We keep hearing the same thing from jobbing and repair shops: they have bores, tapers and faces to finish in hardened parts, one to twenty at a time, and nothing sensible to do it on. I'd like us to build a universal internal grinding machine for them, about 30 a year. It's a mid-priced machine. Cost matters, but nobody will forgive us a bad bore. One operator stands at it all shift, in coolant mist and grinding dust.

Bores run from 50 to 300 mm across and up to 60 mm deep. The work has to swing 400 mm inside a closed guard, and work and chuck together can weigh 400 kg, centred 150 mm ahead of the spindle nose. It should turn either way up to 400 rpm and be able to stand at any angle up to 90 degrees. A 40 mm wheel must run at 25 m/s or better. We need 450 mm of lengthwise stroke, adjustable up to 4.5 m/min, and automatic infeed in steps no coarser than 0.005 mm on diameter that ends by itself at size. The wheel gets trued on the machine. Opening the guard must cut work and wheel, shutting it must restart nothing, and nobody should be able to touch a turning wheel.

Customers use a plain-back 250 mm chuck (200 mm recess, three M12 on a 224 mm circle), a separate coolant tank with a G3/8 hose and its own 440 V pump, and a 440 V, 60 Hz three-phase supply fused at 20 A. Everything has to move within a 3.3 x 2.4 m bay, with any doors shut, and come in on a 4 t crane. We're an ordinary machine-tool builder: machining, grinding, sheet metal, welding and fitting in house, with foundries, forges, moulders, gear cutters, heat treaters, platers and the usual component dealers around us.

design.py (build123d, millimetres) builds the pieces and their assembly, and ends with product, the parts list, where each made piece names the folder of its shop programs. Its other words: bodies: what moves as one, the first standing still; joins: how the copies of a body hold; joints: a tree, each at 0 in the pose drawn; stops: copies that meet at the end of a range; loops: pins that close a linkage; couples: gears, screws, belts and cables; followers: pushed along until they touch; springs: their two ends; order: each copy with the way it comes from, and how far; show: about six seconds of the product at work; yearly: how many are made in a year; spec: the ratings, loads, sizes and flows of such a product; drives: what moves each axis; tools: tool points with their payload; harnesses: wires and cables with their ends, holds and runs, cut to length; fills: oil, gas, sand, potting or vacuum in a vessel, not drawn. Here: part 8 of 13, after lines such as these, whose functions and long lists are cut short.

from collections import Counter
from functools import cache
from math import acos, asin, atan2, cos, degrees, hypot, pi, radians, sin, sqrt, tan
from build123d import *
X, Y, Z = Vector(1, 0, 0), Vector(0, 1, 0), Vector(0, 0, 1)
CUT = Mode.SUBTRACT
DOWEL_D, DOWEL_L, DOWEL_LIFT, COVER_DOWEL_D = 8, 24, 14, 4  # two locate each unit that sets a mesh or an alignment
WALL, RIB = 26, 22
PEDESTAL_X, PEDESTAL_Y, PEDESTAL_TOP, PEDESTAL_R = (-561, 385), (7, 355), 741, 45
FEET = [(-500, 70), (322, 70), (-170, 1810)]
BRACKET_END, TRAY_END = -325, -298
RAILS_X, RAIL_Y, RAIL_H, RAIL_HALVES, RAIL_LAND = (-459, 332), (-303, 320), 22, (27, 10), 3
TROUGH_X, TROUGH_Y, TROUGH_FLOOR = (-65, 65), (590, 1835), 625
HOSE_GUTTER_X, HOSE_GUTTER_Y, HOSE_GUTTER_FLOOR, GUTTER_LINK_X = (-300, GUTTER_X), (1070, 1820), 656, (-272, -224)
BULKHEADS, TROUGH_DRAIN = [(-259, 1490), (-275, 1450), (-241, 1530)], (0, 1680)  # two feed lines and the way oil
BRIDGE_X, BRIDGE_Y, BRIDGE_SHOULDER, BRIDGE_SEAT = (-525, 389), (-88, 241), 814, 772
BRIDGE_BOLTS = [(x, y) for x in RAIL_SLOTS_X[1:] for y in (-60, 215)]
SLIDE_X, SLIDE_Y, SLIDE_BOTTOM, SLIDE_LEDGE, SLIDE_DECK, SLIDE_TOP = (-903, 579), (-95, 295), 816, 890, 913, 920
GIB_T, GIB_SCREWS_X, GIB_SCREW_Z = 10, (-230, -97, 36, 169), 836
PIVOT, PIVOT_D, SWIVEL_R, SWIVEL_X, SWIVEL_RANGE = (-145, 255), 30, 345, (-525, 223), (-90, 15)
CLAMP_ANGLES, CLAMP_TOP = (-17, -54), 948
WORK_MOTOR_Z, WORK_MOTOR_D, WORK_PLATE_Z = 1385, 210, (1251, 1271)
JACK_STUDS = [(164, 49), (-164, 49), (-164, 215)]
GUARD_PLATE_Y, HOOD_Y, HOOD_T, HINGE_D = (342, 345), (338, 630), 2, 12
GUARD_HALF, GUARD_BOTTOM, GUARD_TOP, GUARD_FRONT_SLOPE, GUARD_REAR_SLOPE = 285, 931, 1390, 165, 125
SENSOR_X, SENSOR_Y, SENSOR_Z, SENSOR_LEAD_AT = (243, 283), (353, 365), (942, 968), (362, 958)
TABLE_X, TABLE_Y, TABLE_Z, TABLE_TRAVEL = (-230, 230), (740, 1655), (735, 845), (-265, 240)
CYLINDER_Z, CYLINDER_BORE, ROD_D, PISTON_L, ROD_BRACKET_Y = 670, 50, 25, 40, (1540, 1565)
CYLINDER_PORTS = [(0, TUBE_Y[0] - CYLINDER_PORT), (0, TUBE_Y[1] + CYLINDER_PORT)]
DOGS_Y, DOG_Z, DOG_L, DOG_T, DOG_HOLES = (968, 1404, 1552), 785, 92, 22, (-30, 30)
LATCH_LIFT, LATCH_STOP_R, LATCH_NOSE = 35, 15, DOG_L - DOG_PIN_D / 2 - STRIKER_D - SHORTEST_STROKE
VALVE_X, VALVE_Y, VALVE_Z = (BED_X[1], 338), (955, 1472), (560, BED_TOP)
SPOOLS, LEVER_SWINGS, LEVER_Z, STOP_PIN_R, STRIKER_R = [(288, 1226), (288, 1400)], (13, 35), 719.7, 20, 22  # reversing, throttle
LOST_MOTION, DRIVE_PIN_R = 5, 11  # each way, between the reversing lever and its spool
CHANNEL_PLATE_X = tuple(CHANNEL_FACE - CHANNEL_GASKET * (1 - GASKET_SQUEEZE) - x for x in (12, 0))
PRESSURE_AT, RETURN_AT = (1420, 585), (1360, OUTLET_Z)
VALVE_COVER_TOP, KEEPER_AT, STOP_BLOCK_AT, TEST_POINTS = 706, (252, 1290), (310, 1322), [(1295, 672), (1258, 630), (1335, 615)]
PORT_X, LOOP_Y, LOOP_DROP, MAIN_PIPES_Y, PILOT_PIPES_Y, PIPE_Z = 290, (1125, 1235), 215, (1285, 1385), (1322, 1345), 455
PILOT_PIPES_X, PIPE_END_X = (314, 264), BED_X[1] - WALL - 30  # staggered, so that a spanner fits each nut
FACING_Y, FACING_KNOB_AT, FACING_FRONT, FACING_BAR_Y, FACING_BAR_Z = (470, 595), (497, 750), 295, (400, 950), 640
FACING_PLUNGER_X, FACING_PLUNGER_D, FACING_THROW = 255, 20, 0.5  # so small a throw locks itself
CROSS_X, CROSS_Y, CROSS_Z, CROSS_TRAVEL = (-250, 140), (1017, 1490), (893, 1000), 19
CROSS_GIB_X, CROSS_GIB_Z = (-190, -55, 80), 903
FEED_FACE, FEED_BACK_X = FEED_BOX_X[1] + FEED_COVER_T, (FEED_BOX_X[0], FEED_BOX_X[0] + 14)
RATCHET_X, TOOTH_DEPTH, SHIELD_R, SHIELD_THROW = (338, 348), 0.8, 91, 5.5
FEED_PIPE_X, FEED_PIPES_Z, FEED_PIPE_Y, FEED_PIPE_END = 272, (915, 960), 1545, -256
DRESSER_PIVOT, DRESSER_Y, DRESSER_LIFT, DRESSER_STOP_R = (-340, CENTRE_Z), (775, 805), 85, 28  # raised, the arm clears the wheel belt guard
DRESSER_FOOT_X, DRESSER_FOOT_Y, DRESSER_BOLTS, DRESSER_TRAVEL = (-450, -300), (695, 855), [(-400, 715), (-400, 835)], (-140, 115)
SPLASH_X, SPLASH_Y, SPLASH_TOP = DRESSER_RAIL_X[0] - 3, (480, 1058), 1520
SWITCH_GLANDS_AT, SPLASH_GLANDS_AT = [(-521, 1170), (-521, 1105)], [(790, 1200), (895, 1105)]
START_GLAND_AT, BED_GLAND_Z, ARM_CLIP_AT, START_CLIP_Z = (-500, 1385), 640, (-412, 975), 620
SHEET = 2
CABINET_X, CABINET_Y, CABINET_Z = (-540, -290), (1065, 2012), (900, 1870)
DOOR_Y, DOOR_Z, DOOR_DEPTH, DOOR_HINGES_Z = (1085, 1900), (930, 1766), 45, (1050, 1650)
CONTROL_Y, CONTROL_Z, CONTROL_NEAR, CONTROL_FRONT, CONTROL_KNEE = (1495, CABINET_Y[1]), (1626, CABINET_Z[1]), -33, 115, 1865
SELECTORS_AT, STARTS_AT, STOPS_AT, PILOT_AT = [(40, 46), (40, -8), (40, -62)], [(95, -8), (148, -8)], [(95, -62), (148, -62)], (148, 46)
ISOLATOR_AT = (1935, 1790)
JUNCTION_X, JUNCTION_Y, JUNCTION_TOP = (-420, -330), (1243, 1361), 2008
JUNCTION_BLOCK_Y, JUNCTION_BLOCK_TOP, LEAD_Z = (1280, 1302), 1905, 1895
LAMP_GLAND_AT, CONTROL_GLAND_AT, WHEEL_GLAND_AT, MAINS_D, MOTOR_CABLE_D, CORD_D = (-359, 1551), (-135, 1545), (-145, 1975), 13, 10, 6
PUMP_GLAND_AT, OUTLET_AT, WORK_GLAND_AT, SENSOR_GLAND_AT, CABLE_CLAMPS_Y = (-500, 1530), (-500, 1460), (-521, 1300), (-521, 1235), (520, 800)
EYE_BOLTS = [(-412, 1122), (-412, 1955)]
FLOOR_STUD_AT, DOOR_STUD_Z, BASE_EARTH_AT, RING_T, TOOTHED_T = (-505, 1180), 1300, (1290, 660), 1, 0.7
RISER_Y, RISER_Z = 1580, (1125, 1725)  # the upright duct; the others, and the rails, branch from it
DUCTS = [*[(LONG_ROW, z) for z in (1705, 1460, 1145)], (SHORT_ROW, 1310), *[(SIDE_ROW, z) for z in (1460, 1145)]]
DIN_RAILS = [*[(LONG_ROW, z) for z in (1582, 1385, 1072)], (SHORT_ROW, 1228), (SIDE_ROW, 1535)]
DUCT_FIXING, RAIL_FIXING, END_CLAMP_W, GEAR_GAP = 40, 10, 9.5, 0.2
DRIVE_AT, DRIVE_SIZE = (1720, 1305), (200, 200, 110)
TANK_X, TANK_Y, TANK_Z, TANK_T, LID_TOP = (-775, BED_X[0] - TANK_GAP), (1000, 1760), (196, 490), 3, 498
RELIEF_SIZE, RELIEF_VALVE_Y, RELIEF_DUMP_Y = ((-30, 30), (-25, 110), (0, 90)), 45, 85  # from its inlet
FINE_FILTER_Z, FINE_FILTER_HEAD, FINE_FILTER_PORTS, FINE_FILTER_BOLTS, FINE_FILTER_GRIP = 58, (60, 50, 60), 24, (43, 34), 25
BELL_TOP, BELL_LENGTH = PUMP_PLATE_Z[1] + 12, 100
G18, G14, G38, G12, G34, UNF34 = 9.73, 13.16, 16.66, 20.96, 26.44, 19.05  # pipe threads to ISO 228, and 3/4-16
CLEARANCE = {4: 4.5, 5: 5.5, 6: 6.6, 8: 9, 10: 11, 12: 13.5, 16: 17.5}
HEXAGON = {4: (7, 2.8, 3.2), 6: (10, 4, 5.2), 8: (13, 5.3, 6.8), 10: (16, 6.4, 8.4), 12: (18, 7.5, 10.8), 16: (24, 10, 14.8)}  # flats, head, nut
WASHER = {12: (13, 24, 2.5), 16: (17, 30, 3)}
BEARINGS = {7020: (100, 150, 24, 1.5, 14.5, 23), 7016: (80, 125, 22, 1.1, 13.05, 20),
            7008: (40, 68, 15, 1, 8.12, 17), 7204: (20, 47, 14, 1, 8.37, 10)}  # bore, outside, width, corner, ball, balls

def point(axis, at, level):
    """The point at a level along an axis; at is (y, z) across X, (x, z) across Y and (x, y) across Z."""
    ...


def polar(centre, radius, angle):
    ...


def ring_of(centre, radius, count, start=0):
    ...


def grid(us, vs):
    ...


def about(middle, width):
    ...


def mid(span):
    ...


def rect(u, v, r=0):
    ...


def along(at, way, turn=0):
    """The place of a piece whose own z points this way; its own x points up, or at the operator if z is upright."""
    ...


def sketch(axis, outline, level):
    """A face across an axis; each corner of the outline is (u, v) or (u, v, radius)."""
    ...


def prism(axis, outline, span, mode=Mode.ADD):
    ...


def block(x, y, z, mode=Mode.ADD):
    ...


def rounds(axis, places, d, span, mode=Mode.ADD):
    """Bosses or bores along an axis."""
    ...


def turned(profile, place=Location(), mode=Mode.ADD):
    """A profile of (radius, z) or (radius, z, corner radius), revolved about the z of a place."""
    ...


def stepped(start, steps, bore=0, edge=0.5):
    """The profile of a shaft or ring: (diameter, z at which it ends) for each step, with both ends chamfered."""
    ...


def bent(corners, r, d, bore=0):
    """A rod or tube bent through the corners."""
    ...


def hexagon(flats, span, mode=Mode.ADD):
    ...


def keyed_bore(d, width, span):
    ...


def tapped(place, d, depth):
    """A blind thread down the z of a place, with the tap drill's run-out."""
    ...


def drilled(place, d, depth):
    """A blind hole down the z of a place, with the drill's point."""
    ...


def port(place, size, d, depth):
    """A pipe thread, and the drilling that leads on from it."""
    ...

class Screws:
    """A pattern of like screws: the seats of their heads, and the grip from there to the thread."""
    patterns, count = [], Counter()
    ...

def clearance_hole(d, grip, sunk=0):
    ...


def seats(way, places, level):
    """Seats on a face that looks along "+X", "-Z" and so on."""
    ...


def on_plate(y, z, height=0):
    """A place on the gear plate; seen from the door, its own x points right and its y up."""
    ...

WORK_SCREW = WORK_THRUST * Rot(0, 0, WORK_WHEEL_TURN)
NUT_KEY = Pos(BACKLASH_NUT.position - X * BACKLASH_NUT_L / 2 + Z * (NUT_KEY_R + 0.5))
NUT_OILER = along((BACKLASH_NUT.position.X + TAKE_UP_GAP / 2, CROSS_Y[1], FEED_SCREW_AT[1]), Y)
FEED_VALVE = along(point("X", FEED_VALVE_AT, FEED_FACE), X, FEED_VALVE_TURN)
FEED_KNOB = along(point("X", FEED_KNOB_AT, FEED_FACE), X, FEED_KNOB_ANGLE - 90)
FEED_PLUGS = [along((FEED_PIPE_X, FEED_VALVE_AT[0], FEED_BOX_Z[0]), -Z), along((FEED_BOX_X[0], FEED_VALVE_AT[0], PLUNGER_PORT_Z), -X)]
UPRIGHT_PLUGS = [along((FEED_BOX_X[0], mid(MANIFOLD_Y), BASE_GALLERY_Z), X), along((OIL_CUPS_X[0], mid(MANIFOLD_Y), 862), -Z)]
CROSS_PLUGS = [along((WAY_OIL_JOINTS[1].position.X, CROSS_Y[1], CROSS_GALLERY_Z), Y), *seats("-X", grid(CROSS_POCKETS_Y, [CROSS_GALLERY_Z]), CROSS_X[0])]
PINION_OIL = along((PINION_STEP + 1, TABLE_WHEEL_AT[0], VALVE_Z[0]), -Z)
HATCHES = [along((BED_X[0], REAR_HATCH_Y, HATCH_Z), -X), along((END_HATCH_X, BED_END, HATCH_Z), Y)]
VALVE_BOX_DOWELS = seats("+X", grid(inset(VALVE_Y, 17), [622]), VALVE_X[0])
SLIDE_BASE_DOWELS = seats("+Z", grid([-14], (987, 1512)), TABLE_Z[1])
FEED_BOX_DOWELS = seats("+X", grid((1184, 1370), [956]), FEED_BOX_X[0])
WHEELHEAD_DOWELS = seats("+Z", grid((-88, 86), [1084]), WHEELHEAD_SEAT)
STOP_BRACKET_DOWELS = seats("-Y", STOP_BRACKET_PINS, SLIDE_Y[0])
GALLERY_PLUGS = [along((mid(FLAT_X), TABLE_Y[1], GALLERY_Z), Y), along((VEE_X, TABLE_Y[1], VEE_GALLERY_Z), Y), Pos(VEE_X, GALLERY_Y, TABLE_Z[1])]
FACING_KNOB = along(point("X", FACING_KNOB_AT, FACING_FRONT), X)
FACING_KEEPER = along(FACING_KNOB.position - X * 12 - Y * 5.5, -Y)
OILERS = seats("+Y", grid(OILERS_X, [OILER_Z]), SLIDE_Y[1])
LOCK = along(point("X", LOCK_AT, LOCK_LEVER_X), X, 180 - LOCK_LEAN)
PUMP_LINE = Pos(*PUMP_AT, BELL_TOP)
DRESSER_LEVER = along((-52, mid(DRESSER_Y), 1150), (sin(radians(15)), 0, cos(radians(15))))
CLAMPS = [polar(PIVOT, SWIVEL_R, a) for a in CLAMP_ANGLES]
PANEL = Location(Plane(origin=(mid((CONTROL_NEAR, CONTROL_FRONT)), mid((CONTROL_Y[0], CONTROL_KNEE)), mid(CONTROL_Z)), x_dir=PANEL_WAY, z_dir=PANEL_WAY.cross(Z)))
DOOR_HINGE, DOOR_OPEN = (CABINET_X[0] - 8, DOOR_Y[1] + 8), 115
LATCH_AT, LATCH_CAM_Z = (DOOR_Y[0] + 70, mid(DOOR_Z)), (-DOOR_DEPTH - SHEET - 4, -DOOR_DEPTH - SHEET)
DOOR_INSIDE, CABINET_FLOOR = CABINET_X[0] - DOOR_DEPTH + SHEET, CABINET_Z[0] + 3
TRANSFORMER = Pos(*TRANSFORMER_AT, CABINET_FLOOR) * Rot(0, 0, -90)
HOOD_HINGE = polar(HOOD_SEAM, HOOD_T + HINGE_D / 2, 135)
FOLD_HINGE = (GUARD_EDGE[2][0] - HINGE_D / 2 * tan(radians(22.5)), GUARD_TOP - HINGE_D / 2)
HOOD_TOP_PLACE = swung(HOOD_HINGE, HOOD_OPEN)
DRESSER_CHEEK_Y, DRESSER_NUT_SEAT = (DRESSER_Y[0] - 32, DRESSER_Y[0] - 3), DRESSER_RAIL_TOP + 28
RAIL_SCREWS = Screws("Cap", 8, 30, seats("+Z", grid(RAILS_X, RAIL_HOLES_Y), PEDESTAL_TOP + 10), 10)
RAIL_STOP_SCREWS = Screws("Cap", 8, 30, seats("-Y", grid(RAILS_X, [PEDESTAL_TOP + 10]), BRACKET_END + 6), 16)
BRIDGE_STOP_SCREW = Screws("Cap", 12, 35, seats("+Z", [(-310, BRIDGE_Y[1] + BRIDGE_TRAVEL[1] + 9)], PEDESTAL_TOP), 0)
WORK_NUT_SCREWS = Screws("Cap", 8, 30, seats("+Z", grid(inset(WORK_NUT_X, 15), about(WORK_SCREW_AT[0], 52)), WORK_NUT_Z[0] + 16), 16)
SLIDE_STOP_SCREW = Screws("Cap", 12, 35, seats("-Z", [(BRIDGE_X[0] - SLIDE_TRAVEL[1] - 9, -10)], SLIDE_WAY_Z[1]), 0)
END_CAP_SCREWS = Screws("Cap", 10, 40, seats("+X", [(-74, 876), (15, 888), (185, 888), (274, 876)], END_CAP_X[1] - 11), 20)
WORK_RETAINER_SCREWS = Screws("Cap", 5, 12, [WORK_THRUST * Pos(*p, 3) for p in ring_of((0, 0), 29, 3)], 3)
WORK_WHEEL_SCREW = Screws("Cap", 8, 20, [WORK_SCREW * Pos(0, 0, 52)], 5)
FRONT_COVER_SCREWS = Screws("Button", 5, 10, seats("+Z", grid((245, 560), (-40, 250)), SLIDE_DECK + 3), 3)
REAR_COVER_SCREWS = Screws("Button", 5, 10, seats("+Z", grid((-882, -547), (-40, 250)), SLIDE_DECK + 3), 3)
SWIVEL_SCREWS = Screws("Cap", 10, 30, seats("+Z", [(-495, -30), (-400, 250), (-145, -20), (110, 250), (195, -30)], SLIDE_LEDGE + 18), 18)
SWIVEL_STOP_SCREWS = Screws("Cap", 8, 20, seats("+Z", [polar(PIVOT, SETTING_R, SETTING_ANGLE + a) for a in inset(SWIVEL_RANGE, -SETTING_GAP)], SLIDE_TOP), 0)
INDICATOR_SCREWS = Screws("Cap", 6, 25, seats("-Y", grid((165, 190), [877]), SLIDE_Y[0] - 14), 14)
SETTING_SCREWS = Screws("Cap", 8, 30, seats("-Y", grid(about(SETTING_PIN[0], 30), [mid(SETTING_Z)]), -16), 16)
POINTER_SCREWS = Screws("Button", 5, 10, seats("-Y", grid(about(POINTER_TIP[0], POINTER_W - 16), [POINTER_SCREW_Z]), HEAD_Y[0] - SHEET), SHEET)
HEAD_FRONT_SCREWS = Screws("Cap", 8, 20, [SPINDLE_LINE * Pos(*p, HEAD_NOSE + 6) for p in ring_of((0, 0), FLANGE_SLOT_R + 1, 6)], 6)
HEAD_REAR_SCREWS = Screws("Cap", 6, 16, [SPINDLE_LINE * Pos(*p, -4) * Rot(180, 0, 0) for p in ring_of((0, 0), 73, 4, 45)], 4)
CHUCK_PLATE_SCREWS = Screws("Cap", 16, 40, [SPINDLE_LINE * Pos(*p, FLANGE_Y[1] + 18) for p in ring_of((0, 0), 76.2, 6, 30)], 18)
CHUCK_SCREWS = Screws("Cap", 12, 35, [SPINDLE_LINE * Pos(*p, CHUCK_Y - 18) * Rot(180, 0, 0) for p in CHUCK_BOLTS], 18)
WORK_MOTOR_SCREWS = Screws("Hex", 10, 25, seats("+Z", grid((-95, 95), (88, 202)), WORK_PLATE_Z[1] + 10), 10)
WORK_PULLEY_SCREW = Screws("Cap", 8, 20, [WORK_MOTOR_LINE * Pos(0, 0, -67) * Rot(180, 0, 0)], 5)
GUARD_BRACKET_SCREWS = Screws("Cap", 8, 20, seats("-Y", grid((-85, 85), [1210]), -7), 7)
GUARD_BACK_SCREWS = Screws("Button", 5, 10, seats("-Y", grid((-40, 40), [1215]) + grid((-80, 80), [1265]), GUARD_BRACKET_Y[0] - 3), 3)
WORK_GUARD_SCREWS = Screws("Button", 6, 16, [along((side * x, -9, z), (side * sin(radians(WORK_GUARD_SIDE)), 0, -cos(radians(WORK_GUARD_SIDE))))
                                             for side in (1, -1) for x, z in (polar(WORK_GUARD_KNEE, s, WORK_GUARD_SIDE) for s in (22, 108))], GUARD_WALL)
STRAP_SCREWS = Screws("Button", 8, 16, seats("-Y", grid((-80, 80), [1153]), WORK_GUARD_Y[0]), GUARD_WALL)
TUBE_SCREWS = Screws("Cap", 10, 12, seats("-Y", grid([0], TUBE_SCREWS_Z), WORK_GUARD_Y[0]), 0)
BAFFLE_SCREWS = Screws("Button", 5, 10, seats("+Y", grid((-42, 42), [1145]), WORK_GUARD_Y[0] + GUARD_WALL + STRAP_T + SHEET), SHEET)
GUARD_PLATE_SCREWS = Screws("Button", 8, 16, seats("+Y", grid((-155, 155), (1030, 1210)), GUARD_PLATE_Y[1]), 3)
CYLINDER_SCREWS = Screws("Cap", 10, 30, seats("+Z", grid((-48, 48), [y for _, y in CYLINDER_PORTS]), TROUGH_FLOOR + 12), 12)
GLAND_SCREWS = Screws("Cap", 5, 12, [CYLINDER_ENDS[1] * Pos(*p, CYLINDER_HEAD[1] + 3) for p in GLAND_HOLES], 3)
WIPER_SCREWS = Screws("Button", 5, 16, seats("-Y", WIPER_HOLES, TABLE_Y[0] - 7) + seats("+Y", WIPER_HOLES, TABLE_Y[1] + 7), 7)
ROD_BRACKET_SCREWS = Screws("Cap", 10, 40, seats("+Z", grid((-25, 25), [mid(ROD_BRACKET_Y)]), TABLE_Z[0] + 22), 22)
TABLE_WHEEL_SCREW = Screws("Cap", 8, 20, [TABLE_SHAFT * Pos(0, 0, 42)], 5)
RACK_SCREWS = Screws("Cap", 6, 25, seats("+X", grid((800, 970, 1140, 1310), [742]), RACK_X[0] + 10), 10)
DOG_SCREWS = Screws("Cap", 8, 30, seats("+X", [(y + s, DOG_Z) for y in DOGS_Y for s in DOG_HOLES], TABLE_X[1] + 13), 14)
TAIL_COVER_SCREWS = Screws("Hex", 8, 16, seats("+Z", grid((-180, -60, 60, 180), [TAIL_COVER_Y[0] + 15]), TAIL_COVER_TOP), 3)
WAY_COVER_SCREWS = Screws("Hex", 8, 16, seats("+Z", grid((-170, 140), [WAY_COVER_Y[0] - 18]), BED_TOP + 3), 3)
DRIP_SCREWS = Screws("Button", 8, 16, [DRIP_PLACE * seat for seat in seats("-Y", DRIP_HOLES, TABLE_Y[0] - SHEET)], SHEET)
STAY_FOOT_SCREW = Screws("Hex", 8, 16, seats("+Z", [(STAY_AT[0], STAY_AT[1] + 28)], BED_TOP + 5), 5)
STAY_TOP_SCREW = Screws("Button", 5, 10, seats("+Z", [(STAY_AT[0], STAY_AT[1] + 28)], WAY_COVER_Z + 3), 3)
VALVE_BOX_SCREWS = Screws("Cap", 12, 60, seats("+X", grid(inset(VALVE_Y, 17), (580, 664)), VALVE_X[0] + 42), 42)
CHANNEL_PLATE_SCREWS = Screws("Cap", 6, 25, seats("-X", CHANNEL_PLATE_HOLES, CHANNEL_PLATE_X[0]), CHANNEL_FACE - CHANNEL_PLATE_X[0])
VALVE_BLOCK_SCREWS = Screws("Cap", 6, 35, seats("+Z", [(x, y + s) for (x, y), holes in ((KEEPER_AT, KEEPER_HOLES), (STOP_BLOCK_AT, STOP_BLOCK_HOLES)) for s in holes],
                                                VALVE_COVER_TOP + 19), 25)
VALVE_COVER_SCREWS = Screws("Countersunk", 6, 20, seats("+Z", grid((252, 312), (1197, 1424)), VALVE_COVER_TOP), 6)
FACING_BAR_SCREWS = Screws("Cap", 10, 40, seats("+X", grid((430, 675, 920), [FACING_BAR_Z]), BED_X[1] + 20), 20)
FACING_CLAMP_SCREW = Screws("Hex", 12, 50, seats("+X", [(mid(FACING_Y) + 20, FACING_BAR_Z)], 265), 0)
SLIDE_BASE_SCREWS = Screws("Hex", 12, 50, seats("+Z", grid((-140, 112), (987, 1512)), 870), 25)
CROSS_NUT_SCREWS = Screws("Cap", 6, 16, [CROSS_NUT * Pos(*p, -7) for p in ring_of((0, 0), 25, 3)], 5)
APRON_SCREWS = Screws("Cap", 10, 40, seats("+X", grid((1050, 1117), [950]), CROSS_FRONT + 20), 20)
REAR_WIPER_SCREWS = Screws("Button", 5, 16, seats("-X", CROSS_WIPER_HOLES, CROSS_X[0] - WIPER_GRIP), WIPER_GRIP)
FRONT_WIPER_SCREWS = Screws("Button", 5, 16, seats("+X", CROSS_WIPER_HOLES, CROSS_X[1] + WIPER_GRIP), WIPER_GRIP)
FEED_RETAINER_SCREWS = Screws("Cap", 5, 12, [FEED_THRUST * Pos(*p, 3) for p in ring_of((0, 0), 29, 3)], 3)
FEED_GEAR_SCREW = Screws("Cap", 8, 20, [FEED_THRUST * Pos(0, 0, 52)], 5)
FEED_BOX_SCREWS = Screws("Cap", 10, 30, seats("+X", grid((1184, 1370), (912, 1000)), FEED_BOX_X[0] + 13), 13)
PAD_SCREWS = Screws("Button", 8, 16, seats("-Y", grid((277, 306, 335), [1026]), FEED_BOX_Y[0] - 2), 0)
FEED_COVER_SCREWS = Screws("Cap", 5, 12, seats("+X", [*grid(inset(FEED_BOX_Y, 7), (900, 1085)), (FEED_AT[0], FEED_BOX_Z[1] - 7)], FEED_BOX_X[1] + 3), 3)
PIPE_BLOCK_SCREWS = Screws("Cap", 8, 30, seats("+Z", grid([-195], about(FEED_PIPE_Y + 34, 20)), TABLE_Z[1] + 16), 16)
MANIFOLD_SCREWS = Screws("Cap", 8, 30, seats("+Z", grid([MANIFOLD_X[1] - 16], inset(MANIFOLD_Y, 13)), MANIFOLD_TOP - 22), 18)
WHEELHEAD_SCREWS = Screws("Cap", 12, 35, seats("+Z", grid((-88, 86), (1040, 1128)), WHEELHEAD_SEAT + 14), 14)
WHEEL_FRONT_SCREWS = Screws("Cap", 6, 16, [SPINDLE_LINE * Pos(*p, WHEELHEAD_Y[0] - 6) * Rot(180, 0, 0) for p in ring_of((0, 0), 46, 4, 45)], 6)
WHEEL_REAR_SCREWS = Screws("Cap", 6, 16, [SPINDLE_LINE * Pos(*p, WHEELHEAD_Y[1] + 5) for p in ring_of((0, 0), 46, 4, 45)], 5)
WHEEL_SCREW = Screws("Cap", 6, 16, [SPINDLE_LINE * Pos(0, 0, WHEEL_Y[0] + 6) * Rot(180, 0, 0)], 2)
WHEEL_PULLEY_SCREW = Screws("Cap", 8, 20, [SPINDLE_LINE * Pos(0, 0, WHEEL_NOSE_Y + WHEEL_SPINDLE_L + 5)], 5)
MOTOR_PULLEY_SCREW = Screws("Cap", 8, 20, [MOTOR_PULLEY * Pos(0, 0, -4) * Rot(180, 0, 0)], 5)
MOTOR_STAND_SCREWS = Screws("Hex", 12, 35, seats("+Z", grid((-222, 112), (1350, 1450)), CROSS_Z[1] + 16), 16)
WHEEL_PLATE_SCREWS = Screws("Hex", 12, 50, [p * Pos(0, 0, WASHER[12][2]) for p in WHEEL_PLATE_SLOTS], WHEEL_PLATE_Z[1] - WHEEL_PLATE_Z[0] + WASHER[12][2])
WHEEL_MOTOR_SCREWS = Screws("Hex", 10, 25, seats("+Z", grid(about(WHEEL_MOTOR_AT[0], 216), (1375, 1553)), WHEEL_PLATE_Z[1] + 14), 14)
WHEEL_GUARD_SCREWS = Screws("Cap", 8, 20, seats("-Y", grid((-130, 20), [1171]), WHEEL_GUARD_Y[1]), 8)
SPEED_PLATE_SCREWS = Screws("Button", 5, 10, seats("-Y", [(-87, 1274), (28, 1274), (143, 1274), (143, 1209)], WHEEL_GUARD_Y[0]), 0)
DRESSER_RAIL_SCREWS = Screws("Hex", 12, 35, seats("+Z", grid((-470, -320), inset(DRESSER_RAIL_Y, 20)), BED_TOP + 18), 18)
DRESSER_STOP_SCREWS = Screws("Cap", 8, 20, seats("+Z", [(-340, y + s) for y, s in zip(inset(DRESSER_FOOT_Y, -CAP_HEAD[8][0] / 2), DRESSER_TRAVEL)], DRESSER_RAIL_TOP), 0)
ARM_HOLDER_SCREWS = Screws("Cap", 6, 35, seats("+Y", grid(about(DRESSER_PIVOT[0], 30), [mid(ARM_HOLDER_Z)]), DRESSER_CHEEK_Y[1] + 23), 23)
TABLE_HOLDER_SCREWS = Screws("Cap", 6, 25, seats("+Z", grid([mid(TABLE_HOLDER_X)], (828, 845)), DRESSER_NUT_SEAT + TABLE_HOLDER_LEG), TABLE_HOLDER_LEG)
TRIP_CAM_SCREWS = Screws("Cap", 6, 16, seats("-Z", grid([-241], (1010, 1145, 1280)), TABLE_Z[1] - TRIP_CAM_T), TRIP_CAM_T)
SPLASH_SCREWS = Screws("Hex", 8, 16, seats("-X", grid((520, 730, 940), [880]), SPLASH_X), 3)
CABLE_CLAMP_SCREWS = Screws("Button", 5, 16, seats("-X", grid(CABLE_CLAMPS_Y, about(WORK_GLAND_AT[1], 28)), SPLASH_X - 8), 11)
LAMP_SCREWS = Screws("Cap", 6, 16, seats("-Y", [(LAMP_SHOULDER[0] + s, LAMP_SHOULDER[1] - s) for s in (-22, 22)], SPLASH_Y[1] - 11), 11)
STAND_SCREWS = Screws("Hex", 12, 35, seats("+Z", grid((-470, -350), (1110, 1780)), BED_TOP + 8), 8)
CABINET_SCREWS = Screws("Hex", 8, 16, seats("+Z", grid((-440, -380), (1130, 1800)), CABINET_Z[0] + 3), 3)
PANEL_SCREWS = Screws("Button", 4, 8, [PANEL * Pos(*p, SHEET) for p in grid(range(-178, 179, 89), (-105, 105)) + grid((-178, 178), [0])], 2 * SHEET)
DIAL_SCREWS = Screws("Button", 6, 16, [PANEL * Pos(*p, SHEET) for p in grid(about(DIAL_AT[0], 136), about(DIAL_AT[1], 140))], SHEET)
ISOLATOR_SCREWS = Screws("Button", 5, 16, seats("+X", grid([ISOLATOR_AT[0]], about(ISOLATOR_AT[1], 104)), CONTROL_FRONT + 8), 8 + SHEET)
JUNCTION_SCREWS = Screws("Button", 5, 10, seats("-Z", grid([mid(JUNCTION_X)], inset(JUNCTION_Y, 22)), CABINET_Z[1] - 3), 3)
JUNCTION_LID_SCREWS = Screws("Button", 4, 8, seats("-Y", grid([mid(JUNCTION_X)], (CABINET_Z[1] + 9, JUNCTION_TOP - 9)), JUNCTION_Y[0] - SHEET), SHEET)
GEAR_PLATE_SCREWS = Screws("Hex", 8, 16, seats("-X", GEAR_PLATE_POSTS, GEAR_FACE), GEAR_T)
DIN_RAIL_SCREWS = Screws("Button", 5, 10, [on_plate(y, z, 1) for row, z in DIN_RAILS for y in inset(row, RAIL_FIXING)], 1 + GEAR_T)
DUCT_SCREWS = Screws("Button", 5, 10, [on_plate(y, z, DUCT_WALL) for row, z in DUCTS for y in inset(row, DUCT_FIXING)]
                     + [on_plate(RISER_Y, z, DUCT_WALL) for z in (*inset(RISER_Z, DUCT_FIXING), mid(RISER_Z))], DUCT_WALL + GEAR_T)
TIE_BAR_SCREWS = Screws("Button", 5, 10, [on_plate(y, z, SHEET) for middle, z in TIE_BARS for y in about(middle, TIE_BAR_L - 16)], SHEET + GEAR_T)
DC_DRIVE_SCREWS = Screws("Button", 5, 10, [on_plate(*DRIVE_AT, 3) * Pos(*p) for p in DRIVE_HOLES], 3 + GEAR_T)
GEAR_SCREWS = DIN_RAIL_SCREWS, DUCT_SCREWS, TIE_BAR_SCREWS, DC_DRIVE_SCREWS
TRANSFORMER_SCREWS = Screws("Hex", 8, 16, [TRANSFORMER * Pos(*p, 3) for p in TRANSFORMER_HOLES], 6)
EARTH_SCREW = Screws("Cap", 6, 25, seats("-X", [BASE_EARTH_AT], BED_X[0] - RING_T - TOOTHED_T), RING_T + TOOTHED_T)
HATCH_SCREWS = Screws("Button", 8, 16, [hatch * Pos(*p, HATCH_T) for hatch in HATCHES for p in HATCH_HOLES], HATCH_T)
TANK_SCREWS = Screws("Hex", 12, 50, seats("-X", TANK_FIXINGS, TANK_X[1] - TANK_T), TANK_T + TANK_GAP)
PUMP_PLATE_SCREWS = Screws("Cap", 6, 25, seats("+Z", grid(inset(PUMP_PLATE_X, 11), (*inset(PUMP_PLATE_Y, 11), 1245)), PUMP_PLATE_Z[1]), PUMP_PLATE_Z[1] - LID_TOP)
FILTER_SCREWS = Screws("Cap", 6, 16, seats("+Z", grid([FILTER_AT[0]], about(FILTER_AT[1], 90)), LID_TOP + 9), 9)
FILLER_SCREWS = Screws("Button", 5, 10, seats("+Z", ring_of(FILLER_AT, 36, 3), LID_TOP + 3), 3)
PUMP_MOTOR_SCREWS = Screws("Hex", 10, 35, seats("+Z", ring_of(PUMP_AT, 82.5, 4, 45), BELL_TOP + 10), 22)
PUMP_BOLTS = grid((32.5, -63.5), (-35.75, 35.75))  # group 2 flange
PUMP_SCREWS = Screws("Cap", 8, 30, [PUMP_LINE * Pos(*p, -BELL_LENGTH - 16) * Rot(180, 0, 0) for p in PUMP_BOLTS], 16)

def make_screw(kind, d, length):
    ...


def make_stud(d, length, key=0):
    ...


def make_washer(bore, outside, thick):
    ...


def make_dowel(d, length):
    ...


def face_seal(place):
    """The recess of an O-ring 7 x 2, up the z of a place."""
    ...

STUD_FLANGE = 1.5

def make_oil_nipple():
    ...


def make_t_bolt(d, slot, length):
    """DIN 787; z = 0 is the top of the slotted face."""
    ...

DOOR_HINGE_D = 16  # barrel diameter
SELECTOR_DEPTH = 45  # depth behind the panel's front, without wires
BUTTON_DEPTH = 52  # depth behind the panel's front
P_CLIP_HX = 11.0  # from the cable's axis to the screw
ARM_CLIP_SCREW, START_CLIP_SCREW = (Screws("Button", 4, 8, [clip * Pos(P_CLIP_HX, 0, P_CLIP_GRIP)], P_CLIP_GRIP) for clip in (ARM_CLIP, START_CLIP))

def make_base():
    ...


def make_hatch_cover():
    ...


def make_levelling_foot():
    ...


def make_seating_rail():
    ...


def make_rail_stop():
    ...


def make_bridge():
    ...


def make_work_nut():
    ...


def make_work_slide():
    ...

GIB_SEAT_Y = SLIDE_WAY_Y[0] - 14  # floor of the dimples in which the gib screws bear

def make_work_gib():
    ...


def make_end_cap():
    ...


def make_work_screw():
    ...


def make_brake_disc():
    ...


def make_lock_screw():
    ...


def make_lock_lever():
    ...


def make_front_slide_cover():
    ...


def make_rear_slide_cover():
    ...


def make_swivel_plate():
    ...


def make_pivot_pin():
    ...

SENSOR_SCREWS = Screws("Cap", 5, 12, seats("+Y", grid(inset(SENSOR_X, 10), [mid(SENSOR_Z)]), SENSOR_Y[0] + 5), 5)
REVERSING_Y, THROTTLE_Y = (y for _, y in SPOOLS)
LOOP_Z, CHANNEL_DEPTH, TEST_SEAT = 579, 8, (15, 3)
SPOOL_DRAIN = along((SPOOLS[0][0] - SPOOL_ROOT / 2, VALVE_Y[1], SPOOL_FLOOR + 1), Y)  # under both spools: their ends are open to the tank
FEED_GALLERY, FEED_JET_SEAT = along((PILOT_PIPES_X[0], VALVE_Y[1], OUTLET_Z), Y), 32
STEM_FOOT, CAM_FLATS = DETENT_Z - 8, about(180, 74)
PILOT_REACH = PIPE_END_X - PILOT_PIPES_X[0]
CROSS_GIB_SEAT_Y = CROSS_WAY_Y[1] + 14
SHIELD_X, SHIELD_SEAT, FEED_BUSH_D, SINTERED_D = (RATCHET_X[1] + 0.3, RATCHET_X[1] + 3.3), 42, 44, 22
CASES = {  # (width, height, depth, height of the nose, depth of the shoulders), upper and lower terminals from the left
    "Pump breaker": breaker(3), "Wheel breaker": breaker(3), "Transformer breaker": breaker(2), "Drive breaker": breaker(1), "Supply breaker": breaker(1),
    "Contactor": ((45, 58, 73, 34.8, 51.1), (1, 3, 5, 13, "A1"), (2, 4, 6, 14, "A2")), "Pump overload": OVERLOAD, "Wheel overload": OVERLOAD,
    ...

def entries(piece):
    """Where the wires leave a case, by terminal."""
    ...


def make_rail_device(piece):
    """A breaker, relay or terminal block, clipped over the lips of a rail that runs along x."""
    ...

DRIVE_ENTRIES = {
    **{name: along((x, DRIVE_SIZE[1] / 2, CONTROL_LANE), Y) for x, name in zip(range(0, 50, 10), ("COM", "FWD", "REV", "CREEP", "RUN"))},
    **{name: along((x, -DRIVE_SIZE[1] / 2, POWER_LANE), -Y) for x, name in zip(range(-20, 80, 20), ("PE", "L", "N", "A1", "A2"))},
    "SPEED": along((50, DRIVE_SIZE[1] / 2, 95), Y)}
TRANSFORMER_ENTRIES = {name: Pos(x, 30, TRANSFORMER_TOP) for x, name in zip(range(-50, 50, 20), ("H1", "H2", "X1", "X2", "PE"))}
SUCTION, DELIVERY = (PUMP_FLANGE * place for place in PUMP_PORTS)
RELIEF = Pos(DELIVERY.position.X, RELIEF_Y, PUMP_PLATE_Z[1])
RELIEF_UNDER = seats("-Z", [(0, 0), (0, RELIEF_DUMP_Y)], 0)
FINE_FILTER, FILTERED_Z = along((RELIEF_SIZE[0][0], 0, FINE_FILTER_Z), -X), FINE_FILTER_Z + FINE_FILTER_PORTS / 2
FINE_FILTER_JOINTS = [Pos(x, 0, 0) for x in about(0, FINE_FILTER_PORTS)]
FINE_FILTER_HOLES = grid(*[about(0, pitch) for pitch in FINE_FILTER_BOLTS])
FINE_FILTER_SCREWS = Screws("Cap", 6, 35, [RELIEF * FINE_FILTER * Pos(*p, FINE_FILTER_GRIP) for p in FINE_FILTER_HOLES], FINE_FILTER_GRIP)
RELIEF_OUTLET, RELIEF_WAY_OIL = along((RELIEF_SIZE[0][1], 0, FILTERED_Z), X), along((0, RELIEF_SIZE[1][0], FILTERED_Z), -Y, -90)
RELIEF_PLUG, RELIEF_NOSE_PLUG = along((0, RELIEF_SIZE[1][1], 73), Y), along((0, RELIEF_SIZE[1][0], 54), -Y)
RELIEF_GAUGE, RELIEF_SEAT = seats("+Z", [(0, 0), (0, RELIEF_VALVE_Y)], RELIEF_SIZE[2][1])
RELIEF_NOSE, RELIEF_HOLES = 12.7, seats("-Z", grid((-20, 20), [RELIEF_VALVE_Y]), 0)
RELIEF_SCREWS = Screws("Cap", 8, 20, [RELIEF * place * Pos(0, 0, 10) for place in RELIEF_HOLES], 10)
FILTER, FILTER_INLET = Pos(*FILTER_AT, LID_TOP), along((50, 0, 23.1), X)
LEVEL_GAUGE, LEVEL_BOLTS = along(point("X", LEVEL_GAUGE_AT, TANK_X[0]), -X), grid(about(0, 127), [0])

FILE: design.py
def make_relief_block():
    inlet, dump = RELIEF_UNDER
    with BuildPart() as manifold:
        block(*RELIEF_SIZE)
        port(inlet, G38, 11, RELIEF_NOSE_PLUG.position.Z + 2)
        for place in FINE_FILTER_JOINTS:  # out to the pressure filter, and back to gauge, outlet and way oil
            drilled(FINE_FILTER * place, 7, 3 - RELIEF_SIZE[0][0])
        for at in FINE_FILTER_HOLES:
            tapped(FINE_FILTER * Pos(*at), 6, 12)
        tapped(RELIEF_GAUGE, G14, 14)
        port(RELIEF_OUTLET, G38, 10, RELIEF_SIZE[0][1])
        port(RELIEF_WAY_OIL, G18, 6, -RELIEF_SIZE[1][0])
        port(RELIEF_NOSE_PLUG, G18, 8, RELIEF_VALVE_Y - RELIEF_SIZE[1][0])  # from the inlet to the nose of the valve
        tapped(RELIEF_SEAT, UNF34, 13.5)  # cavity for a cartridge of size 08
        drilled(RELIEF_SEAT, RELIEF_NOSE, 41)
        port(RELIEF_PLUG, G18, 6.5, RELIEF_SIZE[1][1] - RELIEF_VALVE_Y)
        port(dump, G38, 11, RELIEF_PLUG.position.Z + 4)
        for place in RELIEF_HOLES:
            tapped(place, 8, 13)
    return manifold.part


DELIVERY_REACH = RELIEF.position - DELIVERY.position
DELIVERY_PIPE = [(0, 10, 0), (0, DELIVERY_REACH.Y, 0), (0, DELIVERY_REACH.Y, DELIVERY_REACH.Z - 10)], 45, 15, 12
DUMP_PIPE_R, DUMP_PIPE_Z = (6, 7.5), (10, 250)


def make_delivery_pipe():
    with BuildPart() as pipe:
        bent(*DELIVERY_PIPE)
    return pipe.part


def make_dump_pipe():
    with BuildPart() as pipe:  # ends under the lowest oil level
        turned(rect(DUMP_PIPE_R, DUMP_PIPE_Z))
    return pipe.part


def make_relief_valve():
    with BuildPart() as valve:
        turned(stepped(-28, [(RELIEF_NOSE - 0.06, -19), (9.7, -13), (UNF34, -3), (15.9, 0), (13.3, 60)]))
        hexagon(22.2, (0, 8))
        rounds("Z", [(0, 0)], 7, (-28, -18), CUT)
    return valve.part


def make_pressure_gauge():
    with BuildPart() as gauge:
        turned(stepped(-12, [(G14, 1)], 2.5))
        block((-7, 7), (-7, 7), (0, 14))
        turned([(0, -9.5), (30, -9.5, 2), (30, 12), (31, 12), (31, 18), (28.5, 18), (28.5, 16), (0, 16)], along((0, 0, 40.5), -X))
    return gauge.part


def make_pressure_filter():
    high, wide, deep = FINE_FILTER_HEAD
    bowl = along((0, wide / 2, deep / 2), Y)
    with BuildPart() as body:
        prism("Z", rect(about(0, high), about(0, wide), 4), (0, deep))
        turned([(0, 0), (26, 0), (26, 82, 10), (0, 82)], bowl)
        extrude(bowl * sketch("Z", ring_of((0, 0), 11, 6), 82), amount=8, dir=Y)
        turned([(0, -31), (13, -31), (13, 2), (22, 2), (22, 72), (0, 72)], bowl, CUT)
        for place in FINE_FILTER_JOINTS:
            face_seal(place)
            turned(rect((0, 3.5), (0, deep / 2)), place, CUT)
        with Locations(*[(*p, FINE_FILTER_GRIP) for p in FINE_FILTER_HOLES]):
            clearance_hole(6, FINE_FILTER_GRIP, deep - FINE_FILTER_GRIP)
    return body.part


def make_return_filter():
    with BuildPart() as body:
        turned(stepped(-90, [(26, -65), (60, 0), (78, 9), (72, 44), (62, 55)]))
        prism("Z", rect((-8, 8), (-53, 53), 7.5), (0, 9))
        turned(stepped(-25, [(31, 0)]), FILTER_INLET)
        tapped(FILTER_INLET, G12, 15)
        drilled(FILTER_INLET, 14, 50)
        rounds("Z", [(0, 0)], 20, (-90, 40), CUT)
        rounds("Z", grid([0], about(0, 90)), 6.5, (0, 9), CUT)
    return body.part


def make_strainer():
    with BuildPart() as strainer:
        turned(stepped(-12, [(34, 30), (64, 125)], edge=2))
        rounds("Z", [(0, 0)], G34, (-12, 120), CUT)
        with Locations((0, 0, 77)):
            with PolarLocations(23, 12):
                Box(22, 3, 76, mode=CUT)  # the pleats of its gauze
    return strainer.part


def make_filler():
    with BuildPart() as filler:
        turned(stepped(-80, [(46, 0), (84, 3), (44, 18), (56, 52)], edge=2))
        rounds("Z", [(0, 0)], 42, (-80, 16), CUT)
        rounds("Z", ring_of((0, 0), 36, 3), CLEARANCE[5], (0, 3), CUT)
    return filler.part


def make_level_gauge():
    with BuildPart() as gauge:
        prism("Z", rect(about(0, 159), about(0, 35), 8), (0, 17))
        block(about(0, 101), about(0, 17.5), (15, 17), CUT)
        rounds("Z", LEVEL_BOLTS, 10, (-21, 0))
        for at in LEVEL_BOLTS:
            prism("Z", ring_of(at, 8.7, 6), (17, 22))
    return gauge.part


def make_pump_motor():
    with BuildPart() as motor:  # IEC 80 B5
        turned([(12.55, -3.5), (65, -3.5), (65, 0), (100, 0), (100, 10), (60, 10), (60, 55), (72, 60), (72, 170), (78, 170), (78, 240, 15), (0, 240), (0, 80), (12.55, 80)])
        rounds("Z", ring_of((0, 0), 82.5, 4, 45), 12, (0, 10), CUT)
        with Locations((0, 0, 115)):
            with PolarLocations(74, 24, 7.5):
                Box(8, 3, 110)  # fins
        prism("Y", rect((-45, 45), (70, 160), 6), (60, 125))  # terminal box
    return motor.part


def make_pump_motor_shaft():
    with BuildPart() as shaft:
        turned(stepped(-40, [(19, 0), (25, 79.9)]))
        block((6, 12), (-3, 3), (-38, -8))  # key
    return shaft.part


def make_bell_housing():
    with BuildPart() as bell:  # IEC 80 B5 to a group 2 pump
        turned([(0, 0), (100, 0), (100, -12), (66, -12), (50, -BELL_LENGTH), (0, -BELL_LENGTH)])
        prism("Z", rect((-74, 43), (-46, 46), 10), (-BELL_LENGTH, 15 - BELL_LENGTH))
        turned([(0, 0), (65, 0), (65, -4), (58, -4), (42, 8 - BELL_LENGTH), (18.25, 8 - BELL_LENGTH), (18.25, -BELL_LENGTH), (0, -BELL_LENGTH)], mode=CUT)
        rounds("Z", ring_of((0, 0), 82.5, 4, 45), CLEARANCE[10], (-12, 0), CUT)
        rounds("Z", PUMP_BOLTS, 8, (-BELL_LENGTH, 15 - BELL_LENGTH), CUT)
    return bell.part


def make_coupling():
    with BuildPart() as coupling:
        turned(stepped(-88, [(55, -58), (52, -40), (55, -10)]))
        keyed_bore(19, 6, (-40, -10))
        rounds("Z", [(0, 0)], 16.5, (-88, 39.5 - BELL_LENGTH), CUT)  # a taper 1:8, drawn on by the pump's nut
        block((0, 10), (-1.6, 1.6), (-88, 39.5 - BELL_LENGTH), CUT)
    return coupling.part


# Assembly

BACKWARD = Rot(180, 0, 0)
CLAMP_SEATS = seats("+Z", CLAMPS, CLAMP_TOP) + seats("+Z", DRESSER_BOLTS, DRESSER_NUT_SEAT)
GIB_SCREW_L = 70
GIB_SCREWS = seats("-Y", grid(GIB_SCREWS_X, [GIB_SCREW_Z]), GIB_SEAT_Y - GIB_SCREW_L) + seats("+Y", grid(CROSS_GIB_X, [CROSS_GIB_Z]), CROSS_GIB_SEAT_Y + GIB_SCREW_L)
GIB_NUTS = seats("-Y", grid(GIB_SCREWS_X, [GIB_SCREW_Z]), SLIDE_Y[0] - 3) + seats("+Y", grid(CROSS_GIB_X, [CROSS_GIB_Z]), CROSS_Y[1])
LEVEL_GAUGE_NUTS = [LEVEL_GAUGE * Pos(*p, -TANK_T) * BACKWARD for p in LEVEL_BOLTS]
CLAMP_NUTS, EYE_BOLT_NUTS = [p * Pos(0, 0, WASHER[12][2]) for p in CLAMP_SEATS], seats("-Z", EYE_BOLTS, CABINET_Z[1] - 3)
JACK_NUTS = [Pos(*p, z) for z in (WORK_PLATE_Z[0] - HEXAGON[12][2], WORK_PLATE_Z[1]) for p in JACK_STUDS]
BRIDGE_NUTS, ROD_NUT = [Pos(*p, BRIDGE_SEAT + WASHER[16][2]) for p in BRIDGE_BOLTS], along((0, ROD_BRACKET_Y[1], CYLINDER_Z), Y)
DOG_SEATS = seats("+X", grid(DOGS_Y, [DOG_Z]), TABLE_X[1])
BRACES = [Location(Plane(origin=(x, GUARD_PLATE_Y[0], z), x_dir=(cos(radians(a)), 0, sin(radians(a))), z_dir=-Y)) for x, z, a in ((88, 1238, 60), (162, 975, -17))]
DOOR_HINGES = [Pos(*DOOR_HINGE, z) * Rot(90, 0, 0) * Pos(0, 0, -DOOR_HINGE_D / 2) for z in DOOR_HINGES_Z]
HOOD_HINGES = [place * along(point("Y", at, y), way) * Rot(90, 0, 0) * Pos(0, 0, -HINGE_D / 2) for place, at in ((Location(), HOOD_HINGE), (HOOD_TOP_PLACE, FOLD_HINGE))
               for y, way in ((HOOD_Y[0] + 55, Y), (HOOD_Y[1] - 45, -Y))]
VALVE_LEVERS = [along((x + 28, y, LEVER_Z), X) for x, y in SPOOLS]
SHORT_LEVERS = [FEED_VALVE * along((16, 0, 20), X), DRESSER_LEVER]
DOG_FACES = [place * Pos(0, 0, DOG_T) for place in DOG_SEATS]
STOP_PINS = [*[Pos(x - STOP_PIN_R, y, LEVER_Z - 19) for x, y in SPOOLS], along(point("Y", polar(DRESSER_PIVOT, DRESSER_STOP_R, -120), DRESSER_Y[0] - 6), Y),
             DOG_FACES[0] * Pos(0, LATCH_STOP_R, -11)]
DRIVE_PINS = [Pos(SPOOLS[0][0] + DRIVE_PIN_R, REVERSING_Y, STEM_FOOT - 5), FACING_KNOB * Pos(FACING_THROW, 0, FACING_PLUNGER_X + 4.5 - FACING_FRONT),
              FEED_KNOB * Pos(SHIELD_THROW, 0, SHIELD_X[0] - FEED_FACE)]
CYLINDER_STUDS = seats("-Z", CYLINDER_PORTS, TROUGH_FLOOR)
HOSE_STUDS = [*seats("-X", [PRESSURE_AT, RETURN_AT], CHANNEL_PLATE_X[0]), RELIEF * RELIEF_OUTLET, *seats("-Z", [TROUGH_DRAIN], TROUGH_FLOOR - WALL)]
MAIN_UNIONS = seats("-X", grid(MAIN_PIPES_Y, [PIPE_Z]), PIPE_END_X)
PILOT_UNIONS = [along((x + PILOT_REACH, y, PIPE_Z), -X) for x, y in zip(PILOT_PIPES_X, PILOT_PIPES_Y)]
TAPER_PLUGS = [*GALLERY_PLUGS, PINION_OIL, RELIEF * RELIEF_PLUG, *UPRIGHT_PLUGS, *FEED_PLUGS, *CROSS_PLUGS, SPOOL_DRAIN, FEED_GALLERY, RELIEF * RELIEF_NOSE_PLUG,
               *seats("+X", TEST_POINTS, VALVE_X[1] - TEST_SEAT[1])]
DOWELS = VALVE_BOX_DOWELS + SLIDE_BASE_DOWELS + FEED_BOX_DOWELS + WHEELHEAD_DOWELS + STOP_BRACKET_DOWELS
BULKHEAD_SEATS = [along((*at, HOSE_GUTTER_FLOOR), Z, 90) for at in BULKHEADS]
FEED_ELBOWS = [along((FEED_PIPE_END, FEED_PIPE_Y, z), -X, 90) for z in FEED_PIPES_Z]
PUMP_MOTOR_PLACE = PUMP_LINE * Rot(0, 0, 90)
LATCH = along(point("X", LATCH_AT, CABINET_X[0] - DOOR_DEPTH), -X, 180)
ISOLATOR_SEAT = along(point("X", ISOLATOR_AT, CONTROL_FRONT), X)
GLANDS = [Pos(mid(JUNCTION_X), mid(JUNCTION_Y), JUNCTION_TOP), Pos(*CONTROL_GLAND_AT, CONTROL_Z[1]), along((mid(JUNCTION_X), JUNCTION_Y[1], LEAD_Z), Y)]
MOTOR_GLANDS = [along((*WHEEL_GLAND_AT, CONTROL_Z[0]), -Z), along((*PUMP_GLAND_AT, CABINET_Z[0]), -Z), along(point("Y", WORK_GLAND_AT, CABINET_Y[0]), -Y)]
CORD_GLANDS = [*seats("-Y", [LAMP_GLAND_AT, SENSOR_GLAND_AT], CABINET_Y[0]), *seats("-X", [SENSOR_LEAD_AT], -GUARD_HALF - HOOD_T)]
SPLASH_GLANDS, SWITCH_GLANDS = seats("-X", SPLASH_GLANDS_AT, SPLASH_X), seats("-Y", SWITCH_GLANDS_AT, CABINET_Y[0])
START_GLAND = along((*START_GLAND_AT, CABINET_Z[0]), -Z)
CORD_GLAND_NUTS = [*CORD_GLANDS, *SWITCH_GLANDS, *[place * Pos(0, 0, SHEET - 3) for place in (*SPLASH_GLANDS, START_GLAND)]]
OUTLET = along((*OUTLET_AT, CABINET_Z[0]), -Z)
GLAND_NUTS = [GLANDS[1], *MOTOR_GLANDS[::2], *seats("-Z", [PUMP_GLAND_AT, OUTLET_AT], CABINET_FLOOR - SHEET)]
EARTH_STUDS = [Pos(*FLOOR_STUD_AT, CABINET_FLOOR), along((*FLOOR_STUD_AT, CABINET_Z[0]), -Z),
               along((CABINET_X[1] - SHEET, DOOR_Y[1] - 38, DOOR_STUD_Z), -X), along((DOOR_INSIDE, DOOR_Y[1] - 100, DOOR_STUD_Z), X)]
EARTH_WASHERS = [stud * Pos(0, 0, STUD_FLANGE + RING_T) for stud in EARTH_STUDS]
CLIP_STUDS = [place * Pos(P_CLIP_HX, 0) for place in (
    *seats("+Y", grid((90, -110), [mid(SENSOR_Z)]), GUARD_PLATE_Y[1]), along((-GUARD_HALF - HOOD_T, 430, 1100), -X, 90), along((-GUARD_HALF - HOOD_T, 365, 1230), -X),
    *seats("-X", grid(CABLE_CLAMPS_Y, [SENSOR_GLAND_AT[1]]), SPLASH_X))]
TIE_MOUNTS = [along((-175, 1790, CONTROL_Z[1] - SHEET), -Z, 90)]
DUCT_PLACES, RAIL_PLACES = ([on_plate(mid(row), z) for row, z in rows] for rows in (DUCTS, DIN_RAILS))
RISER = on_plate(RISER_Y, mid(RISER_Z)) * Rot(0, 0, 90)


def placed(piece, places):
    return [place * piece for place in places]


def pair(line, z):
    """Two bearings back to back."""
    return [line * Pos(0, 0, z) * BACKWARD, line * Pos(0, 0, z)]


def tandem(line, z, way):
    """Two bearings 7008 that face the same way."""
    return [line * along((0, 0, z), way) * Pos(0, 0, s) for s in sorted((-BEARINGS[7008][2], 0), reverse=way.Z < 0)]


def on_panel(places):
    return [PANEL * Pos(*p, SHEET) for p in places]


class Unit:
    """A unit of the circuit: its tag, its copy, and the places where wires leave its terminals."""
    tagged, all = {}, []

    def __init__(self, tag, piece, place, terminals, rail=None):
        self.piece, self.place, self.rail, self.terminals = piece, place, rail, {name: place * entry for name, entry in terminals.items()}
        self.copy = f"{piece}-{sum(unit.piece == piece for unit in Unit.all) + 1}"
        Unit.all.append(self)
        Unit.tagged[tag] = self


def clip_on(rail, y, **pieces):
    """Units side by side on a rail, from y to the right, between two end clamps."""
    for tag, piece in [(None, "End clamp"), *pieces.items(), (None, "End clamp")]:
        width = CASES[piece][0][0]
        Unit(tag, piece, on_plate(y - width / 2, DIN_RAILS[rail][1], 2), entries(piece), rail)
        y -= width + GEAR_GAP


def rail_devices(piece):
    return placed(make_rail_device(piece), [unit.place for unit in Unit.all if unit.piece == piece])


clip_on(0, 1542, Q1="Pump breaker", Q2="Wheel breaker", Q3="Pump breaker", Q4="Transformer breaker", Q5="Drive breaker", Q6="Supply breaker")
clip_on(0, 1283, K5="Safety relay", G1="Control supply")
clip_on(1, 1542, K1="Contactor", K2="Contactor", K3="Contactor", K4="Contactor")
clip_on(1, 1320, X8="Terminal block", X4="Terminal block", X6="Terminal block", X7="Terminal block")
clip_on(2, 1440, X1="Terminal block", X3="Terminal block", PE="Earth terminals")
clip_on(3, 1542, F1="Pump overload", F2="Wheel overload", F3="Pump overload")
clip_on(4, 1795, X2="Terminal block", X0="Terminal block", X5="Panel terminals")
Unit("U1", "DC drive", on_plate(*DRIVE_AT), DRIVE_ENTRIES)
Unit("T1", "Transformer", TRANSFORMER, TRANSFORMER_ENTRIES)
for tags, piece, places, depth, terminals in (
        (("S1", "S2"), "Start button contacts", STARTS_AT, BUTTON_DEPTH, {"3": (-10, 14), "4": (-10, -14)}),
        (["S3"], "Emergency stop contacts", STOPS_AT[:1], BUTTON_DEPTH, {"1": (-10, 14), "2": (-10, -14)}),
        (["S4"], "Stop button contacts", STOPS_AT[1:], BUTTON_DEPTH, {"1": (-10, 14), "2": (-10, -14)}),
        (("S5", "S6", "S7"), "Selector contacts", SELECTORS_AT, SELECTOR_DEPTH, {"13": (-10, 15), "14": (-10, -15), "23": (10, 15), "24": (10, -15)}),
        (["H1"], "Pilot lamp holder", [PILOT_AT], BUTTON_DEPTH, {"X1": (0, 14), "X2": (0, -14)})):
    for tag, place in zip(tags, on_panel(places)):
        Unit(tag, piece, place, {name: along((*at, -depth), -Z) for name, at in terminals.items()})

def screws(kind, d, length):
    return [seat * make_screw(kind, d, length) for s in Screws.patterns if (s.kind, s.d, s.length) == (kind, d, length) for seat in s.seats]


if __name__ == "__main__":
    assembly = Compound(children=[
        Location() * make_base(),  # Base-1
        *placed(make_levelling_foot(), [Pos(*p) for p in FEET]),  # Levelling foot
        *placed(make_hatch_cover(), HATCHES),  # Hatch cover
        *placed(make_dowel(DOWEL_D, DOWEL_L), [p * Pos(0, 0, -DOWEL_L / 2) for p in DOWELS]),  # Dowel
        *placed(make_seating_rail(), [Pos(x, 0, PEDESTAL_TOP) for x in RAILS_X]),  # Seating rail
        *placed(make_rail_stop(), [Pos(x, BRACKET_END, PEDESTAL_TOP) for x in RAILS_X]),  # Rail stop
        Location() * make_bridge(),  # Bridge-1
        *placed(make_t_bolt(16, 18, 80), [Pos(*p, PEDESTAL_TOP) for p in BRIDGE_BOLTS]),  # Bridge T-bolt
        *placed(make_washer(*WASHER[16]), [Pos(*p, BRIDGE_SEAT) for p in BRIDGE_BOLTS]),  # Washer M16
        Location() * make_work_nut(),  # Work nut-1
        Location() * make_work_slide(),  # Work slide-1
        Location() * make_work_gib(),  # Work gib-1
        *placed(make_stud(10, GIB_SCREW_L, 5), GIB_SCREWS),  # Gib screw
        Location() * make_end_cap(),  # End cap-1
        WORK_SCREW * make_work_screw(),  # Work screw-1
        WORK_SCREW * make_brake_disc(),  # Brake disc-1
        LOCK * make_lock_screw(),  # Lock screw-1
        LOCK * along((8, 0, 0), X) * make_lock_lever(),  # Lock lever-1
        *placed(make_dowel(6, 28), [FACING_KEEPER, NUT_KEY]),  # Keeper pin
        *placed(make_oil_nipple(), [*OILERS, NUT_OILER]),  # Oil nipple
        Location() * make_front_slide_cover(),  # Front slide cover-1
        Location() * make_rear_slide_cover(),  # Rear slide cover-1
        Location() * make_swivel_plate(),  # Swivel plate-1
        Pos(*PIVOT, SLIDE_LEDGE) * make_pivot_pin(),  # Pivot pin-1
